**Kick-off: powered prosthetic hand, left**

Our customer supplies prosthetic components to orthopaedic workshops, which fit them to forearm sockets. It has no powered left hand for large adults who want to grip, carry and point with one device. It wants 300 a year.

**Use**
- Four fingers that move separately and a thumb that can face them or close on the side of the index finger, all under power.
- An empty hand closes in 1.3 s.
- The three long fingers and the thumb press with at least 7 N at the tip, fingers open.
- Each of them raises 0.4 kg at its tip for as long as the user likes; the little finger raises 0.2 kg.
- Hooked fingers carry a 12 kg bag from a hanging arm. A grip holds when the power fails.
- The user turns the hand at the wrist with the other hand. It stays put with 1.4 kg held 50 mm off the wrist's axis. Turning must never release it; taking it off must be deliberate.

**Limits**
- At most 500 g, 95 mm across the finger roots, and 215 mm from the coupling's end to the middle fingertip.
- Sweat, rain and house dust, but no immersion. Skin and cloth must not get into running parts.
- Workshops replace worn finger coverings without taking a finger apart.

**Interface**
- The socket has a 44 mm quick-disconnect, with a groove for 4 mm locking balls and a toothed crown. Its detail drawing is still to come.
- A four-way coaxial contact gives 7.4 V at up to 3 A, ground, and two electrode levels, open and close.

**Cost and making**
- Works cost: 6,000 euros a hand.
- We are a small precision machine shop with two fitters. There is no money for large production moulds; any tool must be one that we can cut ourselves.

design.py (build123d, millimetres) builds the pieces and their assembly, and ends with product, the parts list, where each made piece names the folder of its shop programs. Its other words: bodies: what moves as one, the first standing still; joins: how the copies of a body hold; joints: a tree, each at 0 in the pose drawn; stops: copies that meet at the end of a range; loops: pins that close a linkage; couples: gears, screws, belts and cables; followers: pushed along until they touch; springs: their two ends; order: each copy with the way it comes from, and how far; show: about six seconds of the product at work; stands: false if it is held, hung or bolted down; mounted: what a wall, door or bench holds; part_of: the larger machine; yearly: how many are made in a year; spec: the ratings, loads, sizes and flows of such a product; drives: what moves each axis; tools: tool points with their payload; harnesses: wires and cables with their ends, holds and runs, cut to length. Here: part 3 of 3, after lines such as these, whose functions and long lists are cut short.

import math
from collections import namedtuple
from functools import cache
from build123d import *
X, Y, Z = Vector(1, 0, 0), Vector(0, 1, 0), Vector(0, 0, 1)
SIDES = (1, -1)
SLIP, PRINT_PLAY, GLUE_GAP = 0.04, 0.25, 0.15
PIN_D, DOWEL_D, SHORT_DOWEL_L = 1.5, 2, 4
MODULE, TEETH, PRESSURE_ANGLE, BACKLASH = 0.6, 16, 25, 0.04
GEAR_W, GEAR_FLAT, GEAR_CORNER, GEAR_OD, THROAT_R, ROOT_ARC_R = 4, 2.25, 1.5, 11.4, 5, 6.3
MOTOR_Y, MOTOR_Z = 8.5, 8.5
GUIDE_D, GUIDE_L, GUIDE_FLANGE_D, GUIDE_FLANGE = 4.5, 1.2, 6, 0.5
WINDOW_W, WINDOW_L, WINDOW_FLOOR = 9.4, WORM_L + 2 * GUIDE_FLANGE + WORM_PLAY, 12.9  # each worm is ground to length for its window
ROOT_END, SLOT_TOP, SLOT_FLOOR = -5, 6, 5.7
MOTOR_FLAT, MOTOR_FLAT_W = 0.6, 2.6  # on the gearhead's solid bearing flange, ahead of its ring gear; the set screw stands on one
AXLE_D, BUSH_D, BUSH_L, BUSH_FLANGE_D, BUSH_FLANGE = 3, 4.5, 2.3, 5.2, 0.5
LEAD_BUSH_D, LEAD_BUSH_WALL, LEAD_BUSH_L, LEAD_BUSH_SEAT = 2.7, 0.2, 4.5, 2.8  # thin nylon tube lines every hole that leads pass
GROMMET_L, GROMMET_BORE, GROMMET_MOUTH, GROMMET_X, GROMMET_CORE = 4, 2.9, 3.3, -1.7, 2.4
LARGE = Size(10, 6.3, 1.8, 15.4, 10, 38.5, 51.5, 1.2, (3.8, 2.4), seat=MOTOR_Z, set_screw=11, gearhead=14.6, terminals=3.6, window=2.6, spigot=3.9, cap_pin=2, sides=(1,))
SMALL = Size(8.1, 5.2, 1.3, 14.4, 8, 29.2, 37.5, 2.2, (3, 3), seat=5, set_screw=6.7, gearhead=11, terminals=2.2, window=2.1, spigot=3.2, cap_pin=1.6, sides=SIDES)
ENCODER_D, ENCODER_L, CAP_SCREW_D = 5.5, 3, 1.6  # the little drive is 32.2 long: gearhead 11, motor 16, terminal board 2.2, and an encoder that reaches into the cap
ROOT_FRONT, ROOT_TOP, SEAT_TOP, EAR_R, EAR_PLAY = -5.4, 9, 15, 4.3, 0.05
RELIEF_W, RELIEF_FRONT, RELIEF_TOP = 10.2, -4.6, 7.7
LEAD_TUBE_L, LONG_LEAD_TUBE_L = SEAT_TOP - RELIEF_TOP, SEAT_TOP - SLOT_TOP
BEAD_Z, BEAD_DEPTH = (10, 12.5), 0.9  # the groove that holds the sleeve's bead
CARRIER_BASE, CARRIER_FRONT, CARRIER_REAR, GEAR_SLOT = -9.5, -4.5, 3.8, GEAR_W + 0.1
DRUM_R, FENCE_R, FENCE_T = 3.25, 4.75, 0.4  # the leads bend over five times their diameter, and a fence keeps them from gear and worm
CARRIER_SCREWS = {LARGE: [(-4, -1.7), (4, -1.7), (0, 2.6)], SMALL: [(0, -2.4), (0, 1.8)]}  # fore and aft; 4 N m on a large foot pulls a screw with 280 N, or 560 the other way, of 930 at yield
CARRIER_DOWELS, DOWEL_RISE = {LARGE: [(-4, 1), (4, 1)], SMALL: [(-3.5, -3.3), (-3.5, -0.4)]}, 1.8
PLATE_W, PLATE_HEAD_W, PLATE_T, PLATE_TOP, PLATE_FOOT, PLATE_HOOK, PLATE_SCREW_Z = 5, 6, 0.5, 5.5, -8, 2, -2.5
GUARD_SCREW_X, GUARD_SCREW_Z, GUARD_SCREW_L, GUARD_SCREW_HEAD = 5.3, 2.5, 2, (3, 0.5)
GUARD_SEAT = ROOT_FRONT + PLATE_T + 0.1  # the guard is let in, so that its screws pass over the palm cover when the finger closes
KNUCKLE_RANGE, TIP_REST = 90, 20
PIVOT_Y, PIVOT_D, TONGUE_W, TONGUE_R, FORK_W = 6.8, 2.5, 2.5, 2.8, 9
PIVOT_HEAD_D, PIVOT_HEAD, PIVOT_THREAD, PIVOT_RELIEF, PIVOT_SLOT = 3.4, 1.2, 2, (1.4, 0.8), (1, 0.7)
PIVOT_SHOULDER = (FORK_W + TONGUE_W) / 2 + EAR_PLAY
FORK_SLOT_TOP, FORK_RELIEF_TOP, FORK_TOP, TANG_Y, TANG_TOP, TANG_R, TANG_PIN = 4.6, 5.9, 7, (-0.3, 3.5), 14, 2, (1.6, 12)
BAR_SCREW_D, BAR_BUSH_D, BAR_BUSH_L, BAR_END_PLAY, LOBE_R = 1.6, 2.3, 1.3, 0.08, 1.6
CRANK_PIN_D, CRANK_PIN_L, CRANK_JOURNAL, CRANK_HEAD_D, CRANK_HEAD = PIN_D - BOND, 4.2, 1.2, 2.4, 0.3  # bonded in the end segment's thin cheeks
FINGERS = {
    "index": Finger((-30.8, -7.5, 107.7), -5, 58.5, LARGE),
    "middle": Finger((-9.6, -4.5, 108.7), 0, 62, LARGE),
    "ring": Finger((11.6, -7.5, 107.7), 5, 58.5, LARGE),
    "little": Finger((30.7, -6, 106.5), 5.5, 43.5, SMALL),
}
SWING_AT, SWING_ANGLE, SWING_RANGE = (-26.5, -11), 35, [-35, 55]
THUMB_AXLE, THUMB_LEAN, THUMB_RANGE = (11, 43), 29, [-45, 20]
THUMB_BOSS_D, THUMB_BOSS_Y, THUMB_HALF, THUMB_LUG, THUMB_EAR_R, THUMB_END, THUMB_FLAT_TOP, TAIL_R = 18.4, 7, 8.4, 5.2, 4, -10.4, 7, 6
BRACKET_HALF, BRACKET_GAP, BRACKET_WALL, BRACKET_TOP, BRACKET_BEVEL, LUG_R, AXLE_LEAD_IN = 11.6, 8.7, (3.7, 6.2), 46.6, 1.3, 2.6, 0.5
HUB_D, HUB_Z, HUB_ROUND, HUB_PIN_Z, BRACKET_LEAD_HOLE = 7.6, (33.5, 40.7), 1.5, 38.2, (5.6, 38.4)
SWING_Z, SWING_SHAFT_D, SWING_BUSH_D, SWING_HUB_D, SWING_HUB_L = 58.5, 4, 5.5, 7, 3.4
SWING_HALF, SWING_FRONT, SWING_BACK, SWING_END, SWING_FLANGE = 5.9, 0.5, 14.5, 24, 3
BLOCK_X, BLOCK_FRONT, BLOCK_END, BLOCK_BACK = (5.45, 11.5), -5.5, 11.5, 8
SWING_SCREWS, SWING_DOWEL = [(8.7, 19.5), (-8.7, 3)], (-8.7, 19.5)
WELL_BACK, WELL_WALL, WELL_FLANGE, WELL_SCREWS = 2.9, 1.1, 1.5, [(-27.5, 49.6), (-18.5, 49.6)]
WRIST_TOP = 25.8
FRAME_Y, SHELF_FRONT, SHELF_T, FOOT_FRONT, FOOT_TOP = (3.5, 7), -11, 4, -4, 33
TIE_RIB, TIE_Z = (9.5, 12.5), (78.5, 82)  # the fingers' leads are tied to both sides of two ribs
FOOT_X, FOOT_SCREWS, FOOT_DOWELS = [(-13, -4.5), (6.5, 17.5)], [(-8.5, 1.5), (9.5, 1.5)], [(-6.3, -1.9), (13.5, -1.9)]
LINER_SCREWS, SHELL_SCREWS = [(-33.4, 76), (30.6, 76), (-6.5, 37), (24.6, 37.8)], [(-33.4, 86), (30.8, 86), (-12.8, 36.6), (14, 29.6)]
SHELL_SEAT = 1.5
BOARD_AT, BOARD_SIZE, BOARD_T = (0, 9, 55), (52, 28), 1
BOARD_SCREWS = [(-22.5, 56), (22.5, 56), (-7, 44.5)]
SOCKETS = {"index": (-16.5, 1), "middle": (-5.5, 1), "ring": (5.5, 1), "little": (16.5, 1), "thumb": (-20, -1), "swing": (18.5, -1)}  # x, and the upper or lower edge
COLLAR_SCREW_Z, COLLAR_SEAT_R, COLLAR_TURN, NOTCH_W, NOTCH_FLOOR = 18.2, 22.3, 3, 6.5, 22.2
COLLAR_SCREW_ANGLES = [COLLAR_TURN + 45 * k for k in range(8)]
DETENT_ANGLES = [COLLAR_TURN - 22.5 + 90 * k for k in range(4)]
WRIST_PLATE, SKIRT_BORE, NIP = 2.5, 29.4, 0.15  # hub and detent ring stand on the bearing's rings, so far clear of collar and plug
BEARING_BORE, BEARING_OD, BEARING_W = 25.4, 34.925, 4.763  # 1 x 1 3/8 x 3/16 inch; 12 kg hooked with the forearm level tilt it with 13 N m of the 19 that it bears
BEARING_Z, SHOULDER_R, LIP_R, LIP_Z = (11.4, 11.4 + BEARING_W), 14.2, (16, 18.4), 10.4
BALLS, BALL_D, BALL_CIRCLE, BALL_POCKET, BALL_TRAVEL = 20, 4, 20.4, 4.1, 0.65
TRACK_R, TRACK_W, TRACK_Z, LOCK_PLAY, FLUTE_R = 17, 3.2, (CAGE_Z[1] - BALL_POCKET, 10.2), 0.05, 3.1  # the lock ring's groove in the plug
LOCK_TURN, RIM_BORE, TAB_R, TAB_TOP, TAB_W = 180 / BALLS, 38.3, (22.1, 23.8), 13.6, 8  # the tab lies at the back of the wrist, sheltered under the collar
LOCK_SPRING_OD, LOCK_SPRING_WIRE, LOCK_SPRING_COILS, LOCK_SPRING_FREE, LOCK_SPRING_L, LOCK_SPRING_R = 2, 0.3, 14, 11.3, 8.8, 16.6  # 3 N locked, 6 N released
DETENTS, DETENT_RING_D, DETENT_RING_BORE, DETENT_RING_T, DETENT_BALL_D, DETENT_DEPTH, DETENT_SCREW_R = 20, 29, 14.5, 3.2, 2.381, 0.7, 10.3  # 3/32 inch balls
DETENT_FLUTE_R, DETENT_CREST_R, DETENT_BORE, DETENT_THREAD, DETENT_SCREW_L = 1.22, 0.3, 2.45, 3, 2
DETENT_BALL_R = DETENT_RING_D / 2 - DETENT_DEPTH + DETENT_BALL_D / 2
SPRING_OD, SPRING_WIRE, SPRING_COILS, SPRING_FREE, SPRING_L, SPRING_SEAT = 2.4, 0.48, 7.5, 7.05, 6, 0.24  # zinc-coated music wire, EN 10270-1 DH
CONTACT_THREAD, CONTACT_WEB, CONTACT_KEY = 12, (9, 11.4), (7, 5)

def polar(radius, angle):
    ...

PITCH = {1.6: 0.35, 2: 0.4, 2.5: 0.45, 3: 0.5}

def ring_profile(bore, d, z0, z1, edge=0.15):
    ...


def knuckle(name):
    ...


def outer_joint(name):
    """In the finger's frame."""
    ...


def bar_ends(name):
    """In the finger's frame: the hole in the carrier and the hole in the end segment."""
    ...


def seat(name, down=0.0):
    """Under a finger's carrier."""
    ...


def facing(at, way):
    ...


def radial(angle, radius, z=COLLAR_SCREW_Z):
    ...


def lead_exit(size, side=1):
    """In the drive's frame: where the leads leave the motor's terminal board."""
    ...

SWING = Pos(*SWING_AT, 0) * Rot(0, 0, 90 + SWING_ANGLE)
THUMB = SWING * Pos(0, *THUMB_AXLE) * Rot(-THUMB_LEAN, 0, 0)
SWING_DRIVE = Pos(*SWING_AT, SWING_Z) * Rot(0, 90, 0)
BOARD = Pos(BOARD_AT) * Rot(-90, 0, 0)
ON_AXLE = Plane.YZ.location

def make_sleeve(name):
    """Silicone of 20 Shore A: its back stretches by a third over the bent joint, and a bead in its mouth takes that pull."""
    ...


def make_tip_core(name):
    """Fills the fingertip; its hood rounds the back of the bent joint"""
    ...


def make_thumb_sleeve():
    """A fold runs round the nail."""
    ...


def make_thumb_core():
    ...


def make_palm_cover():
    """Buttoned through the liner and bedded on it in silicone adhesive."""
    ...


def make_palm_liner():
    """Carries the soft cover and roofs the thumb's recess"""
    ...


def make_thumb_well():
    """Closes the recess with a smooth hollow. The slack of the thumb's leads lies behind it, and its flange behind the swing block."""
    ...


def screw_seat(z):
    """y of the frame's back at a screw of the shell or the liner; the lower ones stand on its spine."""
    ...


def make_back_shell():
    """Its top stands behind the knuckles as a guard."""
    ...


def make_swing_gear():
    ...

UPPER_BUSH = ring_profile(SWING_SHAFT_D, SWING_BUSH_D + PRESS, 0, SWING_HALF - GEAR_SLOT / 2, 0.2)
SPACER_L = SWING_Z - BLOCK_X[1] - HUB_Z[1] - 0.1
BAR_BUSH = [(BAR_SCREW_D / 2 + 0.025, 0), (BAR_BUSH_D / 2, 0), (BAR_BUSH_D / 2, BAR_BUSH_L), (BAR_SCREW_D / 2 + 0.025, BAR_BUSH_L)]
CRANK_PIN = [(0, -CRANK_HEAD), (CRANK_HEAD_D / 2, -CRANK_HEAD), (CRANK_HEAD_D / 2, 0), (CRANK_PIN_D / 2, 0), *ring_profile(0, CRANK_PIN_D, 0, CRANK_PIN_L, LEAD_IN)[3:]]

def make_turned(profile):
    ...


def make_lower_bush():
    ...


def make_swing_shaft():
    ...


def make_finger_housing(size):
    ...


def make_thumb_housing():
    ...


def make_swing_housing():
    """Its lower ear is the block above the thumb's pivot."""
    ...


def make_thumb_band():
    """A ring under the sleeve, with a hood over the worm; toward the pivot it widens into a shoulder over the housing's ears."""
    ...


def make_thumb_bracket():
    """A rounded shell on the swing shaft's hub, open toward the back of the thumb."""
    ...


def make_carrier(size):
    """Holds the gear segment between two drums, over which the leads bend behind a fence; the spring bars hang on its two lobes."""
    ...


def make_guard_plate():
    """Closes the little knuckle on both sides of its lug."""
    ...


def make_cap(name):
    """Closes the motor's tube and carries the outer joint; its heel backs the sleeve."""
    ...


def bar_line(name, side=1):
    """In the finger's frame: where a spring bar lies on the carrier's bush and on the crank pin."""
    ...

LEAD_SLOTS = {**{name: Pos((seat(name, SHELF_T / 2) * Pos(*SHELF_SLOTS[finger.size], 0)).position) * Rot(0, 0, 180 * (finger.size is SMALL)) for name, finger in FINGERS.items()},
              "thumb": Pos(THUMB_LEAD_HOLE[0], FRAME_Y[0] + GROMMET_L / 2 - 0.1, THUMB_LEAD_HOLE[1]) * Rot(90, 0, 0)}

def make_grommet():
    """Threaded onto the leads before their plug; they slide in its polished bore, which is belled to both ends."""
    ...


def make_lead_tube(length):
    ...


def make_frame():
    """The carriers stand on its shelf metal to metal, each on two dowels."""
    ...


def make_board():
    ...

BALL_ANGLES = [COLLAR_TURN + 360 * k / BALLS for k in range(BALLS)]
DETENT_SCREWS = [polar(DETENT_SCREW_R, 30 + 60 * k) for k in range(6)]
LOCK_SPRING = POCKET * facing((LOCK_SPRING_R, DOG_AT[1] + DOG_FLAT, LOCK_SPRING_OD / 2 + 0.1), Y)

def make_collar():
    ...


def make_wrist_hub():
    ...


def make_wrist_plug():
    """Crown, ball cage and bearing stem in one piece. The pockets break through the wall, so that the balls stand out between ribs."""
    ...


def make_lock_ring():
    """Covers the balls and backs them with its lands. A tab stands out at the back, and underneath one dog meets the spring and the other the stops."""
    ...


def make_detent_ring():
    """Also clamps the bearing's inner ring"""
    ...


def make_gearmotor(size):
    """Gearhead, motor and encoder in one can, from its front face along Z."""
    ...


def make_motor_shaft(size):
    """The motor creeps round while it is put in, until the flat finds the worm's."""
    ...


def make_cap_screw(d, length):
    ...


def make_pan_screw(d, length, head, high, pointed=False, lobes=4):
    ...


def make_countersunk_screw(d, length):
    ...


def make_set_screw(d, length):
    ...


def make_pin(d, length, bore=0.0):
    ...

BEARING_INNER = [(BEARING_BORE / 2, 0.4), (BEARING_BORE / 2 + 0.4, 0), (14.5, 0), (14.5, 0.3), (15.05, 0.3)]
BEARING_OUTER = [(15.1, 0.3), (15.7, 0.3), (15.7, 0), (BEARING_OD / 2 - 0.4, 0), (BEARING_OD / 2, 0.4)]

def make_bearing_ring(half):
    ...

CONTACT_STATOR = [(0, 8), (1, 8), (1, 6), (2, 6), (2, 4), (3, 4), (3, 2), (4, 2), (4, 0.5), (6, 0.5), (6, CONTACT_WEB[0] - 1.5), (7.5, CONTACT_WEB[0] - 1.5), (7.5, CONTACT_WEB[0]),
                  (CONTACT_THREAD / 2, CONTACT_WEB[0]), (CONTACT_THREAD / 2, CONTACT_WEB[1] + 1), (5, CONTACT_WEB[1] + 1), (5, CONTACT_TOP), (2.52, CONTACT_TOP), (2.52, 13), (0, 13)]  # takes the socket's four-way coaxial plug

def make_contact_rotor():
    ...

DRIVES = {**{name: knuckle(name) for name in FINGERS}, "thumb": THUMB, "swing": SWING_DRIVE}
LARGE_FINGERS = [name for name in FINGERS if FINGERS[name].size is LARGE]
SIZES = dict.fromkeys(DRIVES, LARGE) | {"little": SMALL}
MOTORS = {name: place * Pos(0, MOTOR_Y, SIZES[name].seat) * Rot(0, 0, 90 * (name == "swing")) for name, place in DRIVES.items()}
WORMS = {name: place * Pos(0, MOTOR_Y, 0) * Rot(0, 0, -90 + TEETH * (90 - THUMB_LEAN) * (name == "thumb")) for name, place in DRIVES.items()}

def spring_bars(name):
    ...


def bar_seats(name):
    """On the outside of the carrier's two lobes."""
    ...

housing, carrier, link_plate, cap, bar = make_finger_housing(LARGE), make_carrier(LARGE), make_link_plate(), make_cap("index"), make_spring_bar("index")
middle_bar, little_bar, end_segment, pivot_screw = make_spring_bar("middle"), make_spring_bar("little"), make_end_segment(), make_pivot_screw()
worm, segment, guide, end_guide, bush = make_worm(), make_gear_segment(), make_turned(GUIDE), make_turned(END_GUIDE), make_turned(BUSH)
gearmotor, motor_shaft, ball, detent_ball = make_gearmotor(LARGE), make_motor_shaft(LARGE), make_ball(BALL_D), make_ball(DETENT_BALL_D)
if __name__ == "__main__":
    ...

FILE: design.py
    spring = make_turned(ring_profile(SPRING_OD - 2 * SPRING_WIRE, SPRING_OD, 0, SPRING_L, 0.05))
    plate_screw, board_screw, liner_screw = make_pan_screw(1.6, 2.5, 3.2, 1.3, lobes=6), make_pan_screw(2, 5, 4, 1.6), make_pan_screw(2.2, 9.5, 4.2, 1.8, True)
    collar_screw, carrier_screw, shell_screw = make_cap_screw(1.6, 5), make_cap_screw(2, 8), make_cap_screw(2, 5)
    swing_screw, foot_screw, ring_screw = make_cap_screw(2.5, 6), make_cap_screw(3, 8), make_countersunk_screw(2, 6)
    lead_tube, long_lead_tube, grommet = make_lead_tube(LEAD_TUBE_L), make_lead_tube(LONG_LEAD_TUBE_L), make_grommet()
    motor_screw, detent_screw = make_set_screw(2.5, 3), make_set_screw(DETENT_THREAD, DETENT_SCREW_L)
    crank_pin, bar_bush, short_dowel = make_turned(CRANK_PIN), make_turned(BAR_BUSH), make_pin(DOWEL_D, SHORT_DOWEL_L)
    bar_screw, little_bar_screw = (make_cap_screw(BAR_SCREW_D, BAR_BUSH_L + size.lobe) for size in (LARGE, SMALL))
    guard_screw = make_pan_screw(1.6, GUARD_SCREW_L, *GUARD_SCREW_HEAD, lobes=6)
    axle, dowel, long_pin, pin, short_pin = make_pin(AXLE_D, 20), make_pin(2, 6), make_pin(PIN_D, 12, 0.9), make_pin(PIN_D, 10, 0.9), make_pin(PIN_D, 7, 0.9)

    assembly = Compound(children=[
        make_wrist_plug(),  # Wrist plug-1
        *[Pos(*polar(BALL_CIRCLE, angle), TRACK_Z[0] + BALL_D / 2) * ball for angle in BALL_ANGLES],  # Wrist ball
        make_lock_ring(),  # Lock ring-1
        LOCK_SPRING * make_turned(ring_profile(LOCK_SPRING_OD - 2 * LOCK_SPRING_WIRE, LOCK_SPRING_OD, 0, LOCK_SPRING_L, 0.05)),  # Lock spring-1
        make_turned(CONTACT_STATOR),  # Contact stator-1
        make_contact_rotor(),  # Contact rotor-1
        Pos(0, 0, BEARING_Z[0]) * make_bearing_ring(BEARING_INNER),  # Bearing inner ring-1
        Pos(0, 0, BEARING_Z[0]) * make_bearing_ring(BEARING_OUTER),  # Bearing outer ring-1
        Pos(0, 0, BEARING_Z[1]) * make_detent_ring(),  # Detent ring-1
        *[Pos(x, y, BEARING_Z[1] + DETENT_RING_T) * ring_screw for x, y in DETENT_SCREWS],  # Ring screw
        make_collar(),  # Wrist collar-1
        make_wrist_hub(),  # Wrist hub-1
        *[radial(angle, COLLAR_SEAT_R) * collar_screw for angle in COLLAR_SCREW_ANGLES],  # Collar screw
        *[radial(angle, DETENT_BALL_R) * detent_ball for angle in DETENT_ANGLES],  # Detent ball
        *[radial(angle, DETENT_BALL_R + DETENT_BALL_D / 2 - SPRING_SEAT) * spring for angle in DETENT_ANGLES],  # Detent spring
        *[radial(angle, DETENT_BALL_R + DETENT_BALL_D / 2 - SPRING_SEAT + SPRING_L + DETENT_SCREW_L) * detent_screw for angle in DETENT_ANGLES],  # Detent screw
        make_frame(),  # Palm frame-1
        *[facing((x, y, WRIST_TOP - WRIST_PLATE), -Z) * foot_screw for x, y in FOOT_SCREWS],  # Foot screw
        *[Pos(x, y, WRIST_TOP - WRIST_PLATE) * dowel for x, y in FOOT_DOWELS],  # Dowel
        SWING_DRIVE * facing((SWING_DOWEL[0], SWING_BACK - 2.5, SWING_DOWEL[1]), Y) * dowel,  # Dowel
        *[seat(name, SHORT_DOWEL_L - DOWEL_RISE) * Pos(x, y, 0) * short_dowel for name, f in FINGERS.items() for x, y in CARRIER_DOWELS[f.size]],  # Carrier dowel
        *[knuckle(name) * carrier for name in LARGE_FINGERS],  # Carrier
        knuckle("little") * make_carrier(SMALL),  # Little carrier-1
        *[seat(name, SHELF_T) * facing((x, y, 0), -Z) * carrier_screw for name, f in FINGERS.items() for x, y in CARRIER_SCREWS[f.size]],  # Carrier screw
        *[knuckle(name) * link_plate for name in LARGE_FINGERS],  # Link plate
        knuckle("little") * Pos(0, GUARD_SEAT, 0) * Rot(90, 0, 0) * make_guard_plate(),  # Guard plate-1
        *[knuckle(name) * facing((0, CARRIER_FRONT - PLATE_T, PLATE_SCREW_Z), -Y) * plate_screw for name in LARGE_FINGERS],  # Plate screw
        *[knuckle("little") * facing((side * GUARD_SCREW_X, GUARD_SEAT - PLATE_T, GUARD_SCREW_Z), -Y) * guard_screw for side in SIDES],  # Guard screw
        *[knuckle(name) * ON_AXLE * segment for name in FINGERS],  # Gear segment
        SWING * Pos(0, *THUMB_AXLE) * Rot(-90, 0, 0) * ON_AXLE * segment,  # Gear segment
        *[knuckle(name) * facing((-10, 0, 0), X) * axle for name in LARGE_FINGERS],  # Axle
        knuckle("little") * facing((-8, 0, 0), X) * make_pin(AXLE_D, 16),  # Little axle-1
        THUMB * facing((-11, 0, 0), X) * make_pin(AXLE_D, 22),  # Thumb axle-1
        *[knuckle(name) * housing for name in LARGE_FINGERS],  # Finger housing
        knuckle("little") * make_finger_housing(SMALL),  # Little housing-1
        THUMB * make_thumb_housing(),  # Thumb housing-1
        SWING_DRIVE * make_swing_housing(),  # Swing housing-1
        *[knuckle(name) * facing((side * (f.size.cheek + EAR_PLAY), 0, 0), X * side) * bush for name, f in FINGERS.items() for side in SIDES],  # Bush
        *[THUMB * facing((side * (THUMB_LUG + EAR_PLAY), 0, 0), X * side) * bush for side in SIDES],  # Bush
        *[place * worm for place in WORMS.values()],  # Worm
        *[place * facing((0, MOTOR_Y, WINDOW_L / 2 - GUIDE_FLANGE), Z) * guide for place in DRIVES.values()],  # Thrust guide
        *[place * facing((0, MOTOR_Y, GUIDE_FLANGE - WINDOW_L / 2), -Z) * end_guide for place in DRIVES.values()],  # End guide
        *[knuckle(name) * Pos(*LARGE.lane, RELIEF_TOP) * lead_tube for name in LARGE_FINGERS],  # Lead tube
        *[DRIVES[name] * Pos(side * SIZES[name].lane[0], SIZES[name].lane[1], SLOT_TOP) * long_lead_tube for name in ("little", "thumb") for side in SIZES[name].sides],  # Long lead tube
        SWING * facing((BRACKET_LEAD_HOLE[0], BRACKET_WALL[1] + 0.5 - LEAD_BUSH_L, BRACKET_LEAD_HOLE[1]), Y) * make_lead_tube(LEAD_BUSH_L),  # Lead bush-1
        *[place * Pos(0, 0, -GLUE_GAP) * grommet for place in LEAD_SLOTS.values()],  # Grommet
        *[place * gearmotor for name, place in MOTORS.items() if name != "little"],  # Gearmotor
        *[place * motor_shaft for name, place in WORMS.items() if name != "little"],  # Motor shaft
        MOTORS["little"] * make_gearmotor(SMALL),  # Little gearmotor-1
        WORMS["little"] * make_motor_shaft(SMALL),  # Little motor shaft-1
        *[place * facing((0, MOTOR_Y - LARGE.motor_d / 2 + MOTOR_FLAT - 3, LARGE.set_screw), -Y) * motor_screw for name, place in DRIVES.items() if name != "little"],  # Motor screw
        knuckle("little") * facing((0, MOTOR_Y + SMALL.motor_d / 2 - MOTOR_FLAT + 2.5, SMALL.set_screw), Y) * make_set_screw(2.5, 2.5),  # Little motor screw-1
        *[knuckle(name) * Pos(0, MOTOR_Y, LARGE.top) * cap for name in ("index", "ring")],  # Housing cap
        knuckle("middle") * Pos(0, MOTOR_Y, LARGE.top) * make_cap("middle"),  # Middle cap-1
        knuckle("little") * Pos(0, MOTOR_Y, SMALL.top) * make_cap("little"),  # Little cap-1
        *[knuckle(name) * facing((0, MOTOR_Y - 6.3, LARGE.top - LARGE.cap_pin), Y) * long_pin for name in LARGE_FINGERS],  # Cap pin
        *[knuckle(name) * outer_joint(name) * end_segment for name in FINGERS],  # End segment
        *[knuckle(name) * outer_joint(name) * facing((FORK_W / 2, 0, 0), -X) * pivot_screw for name in FINGERS],  # Pivot screw
        *[knuckle(name) * outer_joint(name) * facing((-5, *TANG_PIN), X) * pin for name in FINGERS],  # Spring pin
        knuckle("little") * facing((0, SMALL.keel + 0.3, SMALL.top - SMALL.cap_pin), -Y) * make_set_screw(CAP_SCREW_D, 3),  # Cap screw-1
        *[place * bar_bush for name in FINGERS for place in bar_seats(name)],  # Bar bush
        *[place * Pos(0, 0, BAR_BUSH_L) * bar_screw for name in LARGE_FINGERS for place in bar_seats(name)],  # Bar screw
        *[place * Pos(0, 0, BAR_BUSH_L) * little_bar_screw for place in bar_seats("little")],  # Little bar screw
        *[knuckle(name) * facing(bar_ends(name)[1] + X * side * (FORK_W / 2 + CRANK_JOURNAL), -X * side) * crank_pin for name in FINGERS for side in SIDES],  # Crank pin
        *[place * bar for name in ("index", "ring") for place in spring_bars(name)],  # Spring bar
        *[place * middle_bar for place in spring_bars("middle")],  # Middle spring bar
        *[place * little_bar for place in spring_bars("little")],  # Little spring bar
        knuckle("index") * outer_joint("index") * make_tip_core("index"),  # Index tip core-1
        knuckle("middle") * outer_joint("middle") * make_tip_core("middle"),  # Middle tip core-1
        knuckle("ring") * outer_joint("ring") * make_tip_core("ring"),  # Ring tip core-1
        knuckle("little") * outer_joint("little") * make_tip_core("little"),  # Little tip core-1
        knuckle("index") * make_sleeve("index"),  # Index sleeve-1
        knuckle("middle") * make_sleeve("middle"),  # Middle sleeve-1
        knuckle("ring") * make_sleeve("ring"),  # Ring sleeve-1
        knuckle("little") * make_sleeve("little"),  # Little sleeve-1
        SWING * make_thumb_bracket(),  # Thumb bracket-1
        THUMB * make_thumb_band(),  # Thumb band-1
        THUMB * make_thumb_core(),  # Thumb core-1
        THUMB * facing((0, MOTOR_Y - 8.5, LARGE.top - LARGE.cap_pin), Y) * make_pin(PIN_D, 16, 0.9),  # Thumb pin-1
        THUMB * make_thumb_sleeve(),  # Thumb sleeve-1
        SWING * Pos(0, 0, HUB_Z[0]) * make_swing_shaft(),  # Swing shaft-1
        SWING_DRIVE * ON_AXLE * make_swing_gear(),  # Swing gear-1
        SWING * facing((-3.5, 0, HUB_PIN_Z), X) * short_pin,  # Hub pin
        SWING_DRIVE * facing(((GEAR_W + SWING_HUB_L) / 2, -3.5, 0), Y) * short_pin,  # Hub pin
        Pos(*SWING_AT, SWING_Z - BLOCK_X[1] - SPACER_L) * make_lower_bush(),  # Lower swing bush-1
        Pos(*SWING_AT, SWING_Z + GEAR_SLOT / 2) * make_turned(UPPER_BUSH),  # Upper swing bush-1
        *[SWING_DRIVE * facing((x, SWING_BACK - SWING_FLANGE, z), -Y) * swing_screw for x, z in SWING_SCREWS],  # Swing screw
        BOARD * make_board(),  # Controller board-1
        *[facing((x, BOARD_AT[1] + BOARD_T, z), Y) * board_screw for x, z in BOARD_SCREWS],  # Board screw
        make_thumb_well(),  # Thumb well-1
        *[facing((x, FRAME_Y[0] - WELL_FLANGE, z), -Y) * shell_screw for x, z in WELL_SCREWS],  # Well screw
        make_palm_liner(),  # Palm liner-1
        *[facing((x, screw_seat(z), z), Y) * liner_screw for x, z in LINER_SCREWS],  # Liner screw
        make_palm_cover(),  # Palm cover-1
        make_back_shell(),  # Back shell-1
        *[facing((x, screw_seat(z) + SHELL_SEAT, z), Y) * shell_screw for x, z in SHELL_SCREWS],  # Shell screw
    ])


def at(place, *point):
    return [round(v, 4) for v in (place * Pos(*point)).position]


def way(place, *direction):
    return [round(v, 6) for v in (place * Pos(*direction)).position - place.position]


def copies(piece, *numbers):
    return [f"{piece}-{n}" for n in numbers]


def lead_nets(name):
    """A drive's six leads, in the order of its socket's pins."""
    return f"{name.upper()}_M1", f"{name.upper()}_M2", "+3V3_ENC", f"{name.upper()}_A", f"{name.upper()}_B", "GND"


def put(what, place=None, direction=Z, travel=30):
    return {"put": [what] if isinstance(what, str) else what, "from": way(place or Location(), direction), "travel": travel}


ALLOY, BRONZE, STAINLESS, HARD_STEEL, SPRING_STEEL = "aluminium 7075-T6", "phosphor bronze", "stainless steel 303", "stainless steel 420", "stainless spring steel 301"
MUSIC_WIRE = "spring steel"
BLACK, RUBBER, NYLON = "#141414 anodised aluminium", "#333333 rubber", "#262626 plastic"
MADE = {
    (ALLOY, BLACK): ["Palm frame", "Carrier", "Little carrier", "Finger housing", "Little housing", "Thumb housing", "Swing housing", "Thumb bracket", "Housing cap", "Middle cap", "Little cap",
                     "End segment", "Guard plate"],
    (ALLOY, "#2e2e2e anodised aluminium"): ["Wrist collar", "Wrist hub", "Wrist plug"],
    (ALLOY, "#666666 anodised aluminium"): ["Thumb band"],
    (HARD_STEEL, "#666666 stainless steel"): ["Lock ring"],
    (BRONZE, "bronze"): ["Gear segment", "Swing gear", "Thrust guide", "End guide", "Bush", "Bar bush", "Lower swing bush", "Upper swing bush"],
    (STAINLESS, "stainless steel"): ["Pivot screw", "Crank pin"],
    (HARD_STEEL, "stainless steel"): ["Worm", "Swing shaft", "Detent ring"],
    ("stainless steel 304", "#626056 stainless steel"): ["Link plate"],
    (SPRING_STEEL, "stainless steel"): ["Spring bar", "Middle spring bar", "Little spring bar", "Lock spring"],
    (MUSIC_WIRE, "galvanised steel"): ["Detent spring"],
    ("PA6", NYLON): ["Lead tube", "Long lead tube", "Lead bush", "Grommet"],
    ("PA12", NYLON): ["Palm liner", "Back shell", "Thumb well", "Thumb core", *(f"{name.title()} tip core" for name in FINGERS)],
    ("silicone", RUBBER): ["Palm cover", "Thumb sleeve", *(f"{name.title()} sleeve" for name in FINGERS)],
    ("FR4", "green plastic"): ["Controller board"],
}
VOLTS, IDLE_AMPS, WORM_EFFICIENCY = 7.4, 0.01, 0.32  # greased mesh, thrust face and axle together
SHUNTS = dict.fromkeys(DRIVES, 150) | {"little": 330}  # milliohms; a bridge chops at 150 mV, which only a fault reaches
AMPS = dict.fromkeys(DRIVES, 0.46) | {"little": 0.18}  # without end
GRIP_AMPS = dict.fromkeys(DRIVES, 0.75) | {"little": 0.3}  # the mean that the controller holds, by PWM at 200 kHz, for the half second in which a grip tightens; the gearheads bear no more
Motor = namedtuple("Motor", "rpm rated ratio efficiency")
MOTOR_SPECS = {LARGE: Motor(16000, 2, 64, 0.73), SMALL: Motor(22000, 0.55, 96, 0.73)}  # built to order with this winding, shaft, flange and leads
MOTOR_10, MOTOR_8 = (f"coreless DC gear motor {size.motor_d} mm, {VOLTS} V, {m.rpm} rpm, {m.rated} mN m, {m.ratio}:1 planetary gearbox, Hall encoder" for size, m in MOTOR_SPECS.items())
CONTACT, BEARING = "coaxial wrist slip ring, 4 ways, 3 A", f"four-point contact thin-section ball bearing {BEARING_BORE}x{BEARING_OD}x{BEARING_W}, stainless, preloaded"
STANDARD = {
    "Wrist ball": "BALL 4", "Detent ball": f"BALL {DETENT_BALL_D}", "Axle": "ISO2338 3x20", "Little axle": "ISO2338 3x16", "Thumb axle": "ISO2338 3x22", "Dowel": "ISO2338 2x6",
    "Carrier dowel": "ISO2338 2x4", "Bar screw": "ISO4762 M1.6x3", "Little bar screw": "ISO4762 M1.6x2.5", "Well screw": "ISO4762 M2x5", "Little motor screw": "ISO4026 M2.5x2.5", "Cap screw": "ISO4026 M1.6x3",
    "Board screw": "ISO7045 M2x5", "Liner screw": "TAPPING 2.2x9.5", "Ring screw": "ISO10642 M2x6", "Collar screw": "ISO4762 M1.6x5",
    "Carrier screw": "ISO4762 M2x8", "Shell screw": "ISO4762 M2x5", "Swing screw": "ISO4762 M2.5x6", "Foot screw": "ISO4762 M3x8", "Motor screw": "ISO4026 M2.5x3",
}
SPRING_PINS = {"Hub pin": 7, "Spring pin": 10, "Cap pin": 12, "Thumb pin": 16}

# The copies that make up each drive, and each finger beyond its drive
Unit = namedtuple("Unit", "housing motor shaft worm guides screw gear bushes")
UNITS = {name: Unit(f"Finger housing-{n}" if n < 4 else f"{name.title()} housing-1",
                    *(("Little gearmotor-1", "Little motor shaft-1") if n == 4 else (f"Gearmotor-{n - (n > 4)}", f"Motor shaft-{n - (n > 4)}")),
                    f"Worm-{n}", [f"Thrust guide-{n}", f"End guide-{n}"], "Little motor screw-1" if n == 4 else f"Motor screw-{n - (n > 4)}",
                    *((f"Gear segment-{n}", copies("Bush", 2 * n - 1, 2 * n)) if n < 6 else ("Swing gear-1", ["Lower swing bush-1", "Upper swing bush-1"])))
         for n, name in enumerate(DRIVES, 1)}
LEAD_TUBES = {name: copies("Lead tube", n) for n, name in enumerate(LARGE_FINGERS, 1)} | {"little": copies("Long lead tube", 1, 2), "thumb": copies("Long lead tube", 3)}
Digit = namedtuple("Digit", "carrier screws axle cap cap_pin bars bar_screws")
DIGITS = {
    "index": Digit("Carrier-1", copies("Carrier screw", 1, 2, 3), "Axle-1", "Housing cap-1", "Cap pin-1", copies("Spring bar", 1, 2), copies("Bar screw", 1, 2)),
    "middle": Digit("Carrier-2", copies("Carrier screw", 4, 5, 6), "Axle-2", "Middle cap-1", "Cap pin-2", copies("Middle spring bar", 1, 2), copies("Bar screw", 3, 4)),
    "ring": Digit("Carrier-3", copies("Carrier screw", 7, 8, 9), "Axle-3", "Housing cap-2", "Cap pin-3", copies("Spring bar", 3, 4), copies("Bar screw", 5, 6)),
    "little": Digit("Little carrier-1", copies("Carrier screw", 10, 11), "Little axle-1", "Little cap-1", "Cap screw-1", copies("Little spring bar", 1, 2), copies("Little bar screw", 1, 2)),
}
SHELF_DOWELS, RING_SCREWS = copies("Carrier dowel", *range(1, 9)), copies("Ring screw", *range(1, 7))


def drive_steps(name):
    unit, place = UNITS[name], DRIVES[name]
    window = [way(place, *move) for move in {"little": [(0, -7.5, 0), (0, 0, -15)], "swing": [(0, 20, 0)]}.get(name, [(0, -25, 0)])]
    lining = [put(LEAD_TUBES[name], place, -Z, 25)] if name in LEAD_TUBES else []
    return [{"put": [unit.housing]}, *lining,
            *[put(bush, place, X * side, 15) for bush, side in zip(unit.bushes, SIDES)],
            *[{"put": [guide], "path": [way(place, 0, 0, -2 * side), *window]} for guide, side in zip(unit.guides, SIDES)],
            {"put": [unit.worm], "path": window}, put([unit.motor, unit.shaft], place, Z, 65), put(unit.screw, place, Y if name == "little" else -Y, 15)]


def finger_steps(n, name):
    unit, digit, place = UNITS[name], DIGITS[name], DRIVES[name]
    tip, large = place * outer_joint(name), FINGERS[name].size is LARGE
    plate = [put(f"Link plate-{n}", place, -Y, 10), put(f"Plate screw-{n}", place, -Y, 10)] if large else []
    guard = [] if large else [put("Guard plate-1", place, -Y, 10), put(copies("Guard screw", 1, 2), place, -Y, 10)]
    return [{"group": f"{name} carrier", "steps": [{"put": [digit.carrier]}, put(unit.gear, place, Y, 15), *plate]},
            {"group": f"{name} finger", "steps": [
                *drive_steps(name), put(digit.cap, place, Z, 10), put(digit.cap_pin, place, Y if large else -Y, 20),
                put(f"End segment-{n}", tip, Z, 15), put(f"Pivot screw-{n}", place, X, 15),
                {"put": [f"@{name} carrier"], "path": [way(place, 0, -25, 0)] if large else [way(place, 0, -1.1, 0), way(place, 0, 0, -20)]}, put(digit.axle, place, X, 25), *guard,
                *[put(copy, place, X * side, 12) for bar, screw, side, k in zip(digit.bars, digit.bar_screws, SIDES, (2 * n - 1, 2 * n)) for copy in (f"Bar bush-{k}", bar, f"Crank pin-{k}", screw)],
                put(f"{name.title()} tip core-1", tip, Z, 20), put(f"Spring pin-{n}", place, X, 20), put(f"{name.title()} sleeve-1", place, Z, 90)]}]


pieces = {name: {"folder": name.lower().replace(" ", "_"), "material": material, "finish": finish} for (material, finish), names in MADE.items() for name in names}
pieces |= {name: {"bought": standard, "finish": "stainless steel"} for name, standard in STANDARD.items()}
pieces |= {name: {"bought": f"spring pin ISO8752 1.5x{length}", "material": "spring steel", "finish": "stainless steel"} for name, length in SPRING_PINS.items()}
pieces |= {
    "Plate screw": {"bought": "hexalobular pan head screw M1.6x2.5, A2", "material": "stainless steel", "finish": "stainless steel",
                    "threads": [{"male": True, "d": 1.6, "pitch": PITCH[1.6], "from": [0, 0, 0], "to": [0, 0, -2.5]}]},
    "Guard screw": {"bought": f"hexalobular low head screw M1.6x{GUARD_SCREW_L}, A2", "material": "stainless steel", "finish": "stainless steel",
                    "threads": [{"male": True, "d": 1.6, "pitch": PITCH[1.6], "from": [0, 0, 0], "to": [0, 0, -GUARD_SCREW_L]}]},
    "Detent screw": {"bought": f"ISO4026 M{DETENT_THREAD}x{DETENT_SCREW_L}", "finish": "blackened steel"},
    "Gearmotor": {"bought": MOTOR_10, "material": "steel", "finish": "steel", "grams": 14},
    "Motor shaft": {"bought": MOTOR_10, "material": "steel", "finish": "steel", "grams": 0.6},
    "Little gearmotor": {"bought": MOTOR_8, "material": "steel", "finish": "steel", "grams": 6},
    "Little motor shaft": {"bought": MOTOR_8, "material": "steel", "finish": "steel", "grams": 0.6},
    "Bearing inner ring": {"bought": BEARING, "material": "steel", "finish": "steel", "grams": 5.4},
    "Bearing outer ring": {"bought": BEARING, "material": "steel", "finish": "steel", "grams": 6.6},
    "Contact stator": {"bought": CONTACT, "material": "brass", "finish": "gold", "grams": 4,
                       "threads": [{"male": True, "d": CONTACT_THREAD, "pitch": 0.75, "from": [0, 0, CONTACT_WEB[0]], "to": [0, 0, CONTACT_WEB[1] + 1]}]},
    "Contact rotor": {"bought": CONTACT, "material": "plastic", "finish": "black plastic", "grams": 1},
}
pieces["Wrist ball"]["finish"] = "#6e6e6e stainless steel"
pieces["Pivot screw"]["threads"] = [{"male": True, "d": PIVOT_THREAD, "pitch": PITCH[PIVOT_THREAD], "from": [0, 0, PIVOT_SHOULDER + PIVOT_RELIEF[1]], "to": [0, 0, FORK_W]}]
pieces["End segment"]["threads"] = [{"male": False, "d": PIVOT_THREAD, "pitch": PITCH[PIVOT_THREAD], "from": [-TONGUE_W / 2 - EAR_PLAY, 0, 0], "to": [-FORK_W / 2, 0, 0]}]

bodies = {
    "socket": ["Wrist plug-1"],
    "lock": ["Lock ring-1"],
    "palm": ["Palm frame-1", "Wrist hub-1", "Wrist collar-1", "Bearing outer ring-1", "Contact rotor-1", *copies("Collar screw", *range(1, 9)), *copies("Foot screw", 1, 2), *copies("Dowel", 1, 2, 3),
             *copies("Detent spring", 1, 2, 3, 4), *copies("Detent screw", 1, 2, 3, 4), *SHELF_DOWELS, *copies("Link plate", 1, 2, 3),
             *copies("Plate screw", 1, 2, 3), *copies("Swing screw", 1, 2), "Controller board-1", *copies("Board screw", 1, 2, 3), "Palm liner-1", *copies("Liner screw", 1, 2, 3, 4),
             "Thumb well-1", *copies("Well screw", 1, 2), "Palm cover-1", "Back shell-1", *copies("Shell screw", 1, 2, 3, 4), *copies("Grommet", 1, 2, 3, 4, 5)],
    "thumb bracket": ["Thumb bracket-1", "Swing shaft-1", "Swing gear-1", *copies("Hub pin", 1, 2), "Gear segment-5", "Thumb axle-1", "Lead bush-1"],
    "thumb": ["Thumb band-1", "Thumb core-1", "Thumb pin-1", "Thumb sleeve-1", *LEAD_TUBES["thumb"]],
    "index": [], "middle": [], "ring": [], "little": ["Guard plate-1", *copies("Guard screw", 1, 2)],
}
joins = [[a, b, "press"] for a, b in [("Hub pin-1", "Thumb bracket-1"), ("Hub pin-2", "Swing gear-1"), ("Thumb pin-1", "Thumb housing-1"), ("Thumb sleeve-1", "Thumb housing-1"),
                                        ("Thumb axle-1", "Gear segment-5")]]
joins += [["Palm cover-1", "Palm liner-1", "snap"]]
joins += [[a, b, "glue"] for a, b in [("Lead bush-1", "Thumb bracket-1"), *((tube, UNITS[name].housing) for name, tubes in LEAD_TUBES.items() for tube in tubes),
                                       *((grommet, "Palm frame-1") for grommet in copies("Grommet", 1, 2, 3, 4, 5))]]
joins += [[a, b, "glue"] for a, b in [("Thumb band-1", "Thumb housing-1"), ("Bearing outer ring-1", "Wrist collar-1"),
                                       *((dowel, "Palm frame-1") for dowel in copies("Dowel", 1, 2, 3) + SHELF_DOWELS)]]  # retaining compound; dowels are m6 in H7
threadlocked = {"Wrist collar-1": copies("Detent screw", 1, 2, 3, 4), "Wrist hub-1": copies("Collar screw", *range(1, 9)), "Wrist plug-1": RING_SCREWS,
                "Palm frame-1": [*copies("Foot screw", 1, 2), *copies("Swing screw", 1, 2)], **{unit.housing: [unit.screw] for unit in UNITS.values()}}
threadlocked["Little housing-1"] += [*copies("Guard screw", 1, 2), "Cap screw-1"]
joints = [
    {"name": "wrist", "type": "hinge", "on": "socket", "moves": "palm", "at": [0, 0, sum(BEARING_Z) / 2], "axis": [0, 0, 1], "holds_by": ["Detent ball-1", "Detent ring-1"]},
    {"name": "lock", "type": "hinge", "on": "socket", "moves": "lock", "at": [0, 0, TRACK_Z[0] + BALL_D / 2], "axis": [0, 0, 1], "range": [0, LOCK_TURN]},
    {"name": "swing", "type": "hinge", "on": "palm", "moves": "thumb bracket", "at": [*SWING_AT, SWING_Z], "axis": [0, 0, 1], "range": SWING_RANGE},
    {"name": "thumb", "type": "hinge", "on": "thumb bracket", "moves": "thumb", "at": at(THUMB, 0, 0, 0), "axis": way(THUMB, X), "range": THUMB_RANGE},
]
loops, couples, drives, followers = [], [], [], []
springs = [{"copy": "Lock spring-1", "from": ["socket", at(LOCK_SPRING, 0, 0, LOCK_SPRING_L)], "to": ["lock", at(LOCK_SPRING, 0, 0, 0)]}]
stops = [{"joint": "lock", "at": end, "between": ["Lock ring-1", "Wrist plug-1"]} for end in (0, LOCK_TURN)]
tools = [{"on": "Thumb core-1", "at": at(THUMB, 0, 2, 68), "payload_kg": 0.4}]

for n, (name, finger) in enumerate(FINGERS.items(), 1):
    digit, place, sleeve, core = DIGITS[name], knuckle(name), f"{name.title()} sleeve-1", f"{name.title()} tip core-1"
    hinge = {"type": "hinge", "axis": way(place, X)}
    bar_bushes, crank_pins = (copies(piece, 2 * n - 1, 2 * n) for piece in ("Bar bush", "Crank pin"))
    bodies["palm"] += [digit.carrier, *digit.screws, digit.axle, UNITS[name].gear, *bar_bushes, *digit.bar_screws]
    bodies[name] += [digit.cap, digit.cap_pin, sleeve, *LEAD_TUBES[name]]
    bodies[f"{name} tip"] = [f"End segment-{n}", f"Pivot screw-{n}", f"Spring pin-{n}", core, *crank_pins]
    joins += [[digit.axle, UNITS[name].gear, "press"], [core, f"End segment-{n}", "glue"]]
    joins += [[pin, f"End segment-{n}", "glue"] for pin in crank_pins]  # retaining compound
    joins += [[digit.cap_pin, digit.cap, "press"]] * (finger.size is LARGE) + [[f"Spring pin-{n}", f"End segment-{n}", "press"], [sleeve, UNITS[name].housing, "press"], [sleeve, core, "press"]]
    threadlocked |= {f"End segment-{n}": [f"Pivot screw-{n}"], digit.carrier: digit.screws + digit.bar_screws + [f"Plate screw-{n}"] * (finger.size is LARGE)}
    joints += [{"name": name, **hinge, "on": "palm", "moves": name, "at": list(finger.at), "range": [0, KNUCKLE_RANGE]},
               {"name": f"{name} tip", **hinge, "on": name, "moves": f"{name} tip", "at": at(place * outer_joint(name), 0, 0, 0), "flexes": sleeve}]
    for copy, side in zip(digit.bars, SIDES):
        link = f"{name} bar {'right' if side > 0 else 'left'}"
        bodies[link] = [copy]
        start, end = bar_line(name, side)
        joints.append({"name": link, **hinge, "on": "palm", "moves": link, "at": at(place, start)})
        loops.append({"between": [link, f"{name} tip"], "at": at(place, end), "axis": hinge["axis"]})

joins += [[screw, seat_of, "glue"] for seat_of, screws in threadlocked.items() for screw in screws]


def rating(name):
    """At the joint: 0.48 N m without end, where 0.4 kg on an open fingertip asks 0.42, and 0.78 in a grip, which is 8 N at an open fingertip and 11.5 N at the thumb."""
    motor = MOTOR_SPECS[SIZES[name]]
    gain, per_amp = motor.ratio * motor.efficiency * TEETH * WORM_EFFICIENCY, VOLTS / (motor.rpm * math.pi / 30)
    return {"rated": round(motor.rated / 1000 * gain, 2), "peak": round(per_amp * (GRIP_AMPS[name] - IDLE_AMPS) * gain, 2), "speed": round(6 * motor.rpm / (motor.ratio * TEETH))}


# Held by the locked worm, a tooth yields at 3.3 N m: 50 N on a half-closed fingertip or on the thumb, 165 N hooked 20 mm from a knuckle. The hand is rated for 12 kg hooked, hanging under the wrist's axis.
# In a grip the flanks bear about 610 MPa. The spring bars, their screws and their pins bear 60 N on an open fingertip's pad, which is more than the teeth do.
for name, unit in UNITS.items():
    body, place = "palm" if name == "swing" else name, DRIVES[name]
    bodies[body] += [unit.housing, unit.motor, *unit.guides, unit.screw, *unit.bushes]
    bodies[f"{name} worm"] = [unit.worm, unit.shaft]
    joins += [[bush, unit.housing, "press" if name == "swing" else "glue"] for bush in unit.bushes] + [[guide, unit.housing, "glue"] for guide in unit.guides]
    joints.append({"name": f"{name} worm", "type": "hinge", "on": body, "moves": f"{name} worm", "at": at(place, 0, MOTOR_Y, 0), "axis": way(place, Z)})
    couples.append({"follows": f"{name} worm", "drive": name, "ratio": TEETH, "between": [unit.worm, unit.gear]})
    drives.append({"joint": name, "by": [unit.motor, unit.shaft], **rating(name)})
    if name in FINGERS:
        tools.append({"on": f"{name.title()} tip core-1", "at": at(place * outer_joint(name), 0, -2, 15 if name == "little" else 18), "payload_kg": 0.2 if name == "little" else 0.4})

for n, angle in enumerate(DETENT_ANGLES, 1):
    place, name = radial(angle, DETENT_BALL_R), f"detent {n}"
    bodies[name] = [f"Detent ball-{n}"]
    joints.append({"name": name, "type": "slide", "on": "palm", "moves": name, "at": at(place, 0, 0, 0), "axis": way(place, Z), "range": [0, DETENT_DEPTH + 0.05]})
    followers.append({"joint": name, "between": [f"Detent ball-{n}", "Detent ring-1"], "toward": -1})
    springs.append({"copy": f"Detent spring-{n}", "from": ["palm", at(place, 0, 0, DETENT_BALL_D / 2 - SPRING_SEAT + SPRING_L)], "to": [name, at(place, 0, 0, DETENT_BALL_D / 2 - SPRING_SEAT)]})

for n, angle in enumerate(BALL_ANGLES, 1):  # once the lock is open, the socket's lip pushes the balls in
    place, name = radial(angle, BALL_CIRCLE, TRACK_Z[0] + BALL_D / 2), f"wrist ball {n}"
    bodies[name] = [f"Wrist ball-{n}"]
    joints.append({"name": name, "type": "slide", "on": "socket", "moves": name, "at": at(place, 0, 0, 0), "axis": way(place, -Z), "range": [0, BALL_TRAVEL],
                   "after": {"lock": LOCK_TURN}, "holds_by": "load"})

order = [
    *[step for n, name in enumerate(FINGERS, 1) for step in finger_steps(n, name)],
    {"group": "thumb bracket", "steps": [{"put": ["Thumb bracket-1"]}, put(["Gear segment-5", "Lead bush-1"], SWING, Y, 20), put("Swing shaft-1", None, Z, 20), put("Hub pin-1", SWING, -X, 20)]},
    {"group": "thumb", "steps": [*drive_steps("thumb"), put("Thumb band-1", THUMB, Z, 60),
                                 {"put": ["@thumb bracket"], "path": [way(THUMB, 0, -1.2, 0), way(THUMB, 0, -20, -20)]}, put("Thumb axle-1", THUMB, -X, 30),
                                 put("Thumb core-1", THUMB, Z, 45), put("Thumb pin-1", THUMB, Y, 25), put("Thumb sleeve-1", THUMB, Z, 70)]},
    {"group": "swing drive", "steps": [*drive_steps("swing"), put("Swing gear-1", None, -Y, 20), put("@thumb", None, -Z, 100), put("Hub pin-2", None, -Y, 20)]},
    {"group": "hand", "steps": [
        {"put": ["Palm frame-1"]}, put(copies("Dowel", 1, 2), None, -Z, 10), put("Dowel-3", None, -Y, 10),
        *[step for n, name in enumerate(FINGERS, 1) for step in (put(copies("Carrier dowel", 2 * n - 1, 2 * n), knuckle(name), Z, 10), put(f"@{name} finger", knuckle(name), Z, 110),
                                                                 put(DIGITS[name].screws, knuckle(name), -Z, 15), put(f"Grommet-{n}", None, -Z, 10))],
        put("Thumb well-1", None, -Y), put(copies("Well screw", 1, 2), None, -Y),
        put("@swing drive", None, -Y, 60), put(copies("Swing screw", 1, 2), None, -Y), put("Grommet-5", None, Y, 10), put("Wrist hub-1", None, -Z), put(copies("Foot screw", 1, 2), None, -Z)]},
    {"group": "collar", "steps": [{"put": ["Wrist collar-1"]}, put(["Bearing inner ring-1", "Bearing outer ring-1"])]},
    {"put": ["Wrist plug-1"]}, put(["Contact stator-1", "Contact rotor-1"], None, -Z), put(copies("Wrist ball", *range(1, BALLS + 1))), put("Lock spring-1"), put("Lock ring-1"),
    put("@collar"), put("Detent ring-1"), put(RING_SCREWS), put("@hand"),
    *[put(f"Collar screw-{n}", radial(angle, 0), Z, 15) for n, angle in enumerate(COLLAR_SCREW_ANGLES, 1)],
    *[put(f"Detent {piece}-{n}", radial(angle, 0), Z, 15) for n, angle in enumerate(DETENT_ANGLES, 1) for piece in ("ball", "spring", "screw")],
    put("Controller board-1", None, Y), put(copies("Board screw", 1, 2, 3), None, Y),
    {"put": ["Palm liner-1"], "path": [[0, -60, 0]]}, put(copies("Liner screw", 1, 2, 3, 4), None, Y), {"put": ["Palm cover-1"], "path": [[0, -60, 0]]},
    put("Back shell-1", None, Y, 40), put(copies("Shell screw", 1, 2, 3, 4), None, Y),
]

# Rails. VBAT: 7.4 V from the protected two-cell pack in the forearm socket through the wrist's slip ring to J1; the socket's switch cuts it, and with it all drives.
# It gives 2.54 A with all six drives at their rated load; the controller tightens three large drives at a time, and the little one, which takes 2.6 A.
# VM: VBAT behind the 3 A fuse, to the bridges. +3V3: 35 mA from the regulator U1, for the controller; it doesn't leave the board. The worms lock, so there are no brakes.
# +3V3_ENC: 25 mA from the short-proof regulator U6, for six encoders, whose signals come in through 10k: after a fault in a lead the controller still opens the hand, by motor current alone.
# Commands: the socket's two electrodes, OPEN and CLOSE, come as analogue levels on the slip ring's other two ways, through J1 and dividers to the controller's ADC.
# Motors and encoders, each on the harness of its name: index J2 and middle J3 on bridge U2, ring J4 and little J5 on U3, thumb J6 and swing J7 on U4.
LEAD = "AWG32 PTFE flex black"  # black, as they cross the open joints
LEAD_LENGTHS = {"index": (28, 62, 15), "middle": (28, 60, 12), "ring": (28, 61, 12), "little": (15.5, 67, 15), "thumb": (31.5, 57.5, 14), "swing": (33,), "wrist": (32,)}
WELL_LOOP = [-19, -4, 35.5]  # the slack of the thumb's leads, behind the well
LEAD_GROUPS = {LARGE: {"motor": (1, 2, 3, 4, 5, 6)}, SMALL: {"encoder": (3, 4, 5), "motor": (1, 2, 6)}}
PLUGGED, SUPPLY_AMPS = "Board screw-3", round(sum(AMPS.values()) + 0.06, 2)


def drive_harness(name, socket):
    """The motor's own leads, held on both sides of the joint; they are threaded first, and get their housing afterwards. The little finger's pass its narrow knuckle three a side"""
    unit, place, cut, size, plug_x = UNITS[name], DRIVES[name], LEAD_LENGTHS[name], SIZES[name], SOCKETS[name][0]
    can, holds, runs, wires = MOTORS[name] * Pos(0, -MOTOR_Y, -size.seat), {}, [], []
    ends = {"board": {"board": "Controller board-1", "ref": socket, "after": PLUGGED, "fitted_in_place": True, "keyed": "a numbered sleeve on each lead"}}
    if name in FINGERS:
        outer = abs(plug_x) > TIE_RIB[1]
        tie = [math.copysign(TIE_RIB[outer] - SIDES[outer], plug_x), sum(FRAME_Y) / 2, TIE_Z[outer]]
        holds["tie"] = {"tie": "Palm frame-1", "at": tie, "along": [0, 0, -1], "after": PLUGGED}
    elif name == "thumb":
        holds["seal"] = {"by": "glue", "on": "Grommet-5", "at": at(LEAD_SLOTS[name], GROMMET_X, 0, 0), "along": [0, 1, 0], "after": PLUGGED}
    last = [[hold, cut[2], "board"] for hold in holds]
    for side, (end, numbers) in zip(size.sides, LEAD_GROUPS[size].items()):
        start, x, y, bed, rows = lead_exit(size, side), side * size.lane[0], size.lane[1], f"{end} bed", len(numbers) // 3
        pins = {str(n): at(can, start + Vector(k % rows - (rows - 1) / 2, 0, k // rows - 1) * 0.7) for k, n in enumerate(numbers)}
        ends[end] = {"on": unit.motor, "by": "lead", "at": at(can, start), "out": way(can, -Y), "row": way(can, Z), "pins": pins}
        wires += [[lead_nets(name)[n - 1], f"board.{n}", f"{end}.{n}", LEAD, 0.01 if n > 2 else AMPS[name]] for n in numbers]
        if name == "swing":
            runs.append([end, cut[0], [plug_x - 1.5, 1, 40], [plug_x - 1.5, 6, 35], "board"])
            continue
        bed_z = SEAT_TOP + (1.5 if name == "thumb" else 5)
        holds[bed] = {"by": "glue", "on": unit.housing, "at": at(place, x, y, bed_z), "along": way(place, -Z)}  # peelable silicone along the tube, under the sleeve
        run = [end, cut[0], at(place, x, y, start.Z - 4), bed, cut[1]]
        if name == "thumb":
            run += [at(place, x, y, BEAD_Z[0]), at(place, x, LUG_R + 1.1, 0), *[at(SWING, BRACKET_LEAD_HOLE[0], along, BRACKET_LEAD_HOLE[1]) for along in (10, 5, 0)], WELL_LOOP, "seal"]
        else:
            lane, grommet = side * (GEAR_SLOT / 2 + FENCE_T + size.cheek - size.lobe) / 2, at(LEAD_SLOTS[name], GROMMET_X - 0.7 * side * (size is SMALL), 0, 0)
            run += [at(place, x, y, BEAD_Z[1]), *(at(place, lane, DRUM_R + 1, z) for z in (0, ROOT_END)), grommet, [(grommet[0] + tie[0]) / 2, -3.5, 88], "tie"]
        runs.append(run)
    return {"name": name.title(), "after": unit.screw, "ends": ends, "holds": holds, "runs": runs + last, "wires": wires}


harnesses = [drive_harness(name, f"J{n}") for n, name in enumerate(SOCKETS, 2)] + [{
    "name": "Wrist", "after": PLUGGED,
    "ends": {"ring": {"on": "Contact rotor-1", "by": "lead", "at": [0, 0, WRIST_TOP], "out": [0, 0, 1], "row": [1, 0, 0], "pitch": 1.4}, "board": {"board": "Controller board-1", "ref": "J1", "fitted_in_place": True}},
    "runs": [["ring", LEAD_LENGTHS["wrist"][0], [3, -9, 39], "board"]],
    "wires": [["VBAT", "ring.1", "board.1", "AWG24 silicone red", SUPPLY_AMPS], ["GND", "ring.2", "board.2", "AWG24 silicone black", SUPPLY_AMPS],
              ["OPEN", "ring.3", "board.3", "AWG28 silicone yellow", 0.05], ["CLOSE", "ring.4", "board.4", "AWG28 silicone green", 0.05]]}]

OPEN = dict.fromkeys(DRIVES, 0)

product = {
    "name": "Powered prosthetic hand, left",
    "yearly": 300,
    "part_of": "forearm prosthesis",
    "stands": False,
    "mounted": ["Wrist plug-1"],
    "pieces": pieces,
    "bodies": bodies,
    "joins": joins,
    "joints": joints,
    "stops": stops,
    "loops": loops,
    "couples": couples,
    "followers": followers,
    "springs": springs,
    "drives": drives,
    "tools": tools,
    "harnesses": harnesses,
    "order": order,
    "show": [
        {"move": {"swing": 48, "thumb": 3, "index": 70, "middle": 22, "ring": 14, "little": 8}, "seconds": 0.9},  # pinch
        {"move": {**OPEN, "swing": 48, "thumb": -42, "wrist": 36}, "seconds": 0.9},  # open round a bottle
        {"move": {**dict.fromkeys(FINGERS, 85), "thumb": -18}, "seconds": 1.1},  # power grip
        {"move": {"index": 0, "swing": 5, "wrist": 0}, "seconds": 1},  # point
        {"move": {"index": 76, "thumb": 19}, "seconds": 1},  # key grip: the thumb's pad on the side of the index
        {"move": OPEN, "seconds": 1.1},
    ],
    "spec": {"grams": 430, "volts": VOLTS,
             "loads": [{"on": UNITS[name].housing, "newtons": 30, "way": [0, 1, 0], "at": at(knuckle(name), 0, 0, 20)} for name in FINGERS]},  # 12 kg hooked
}
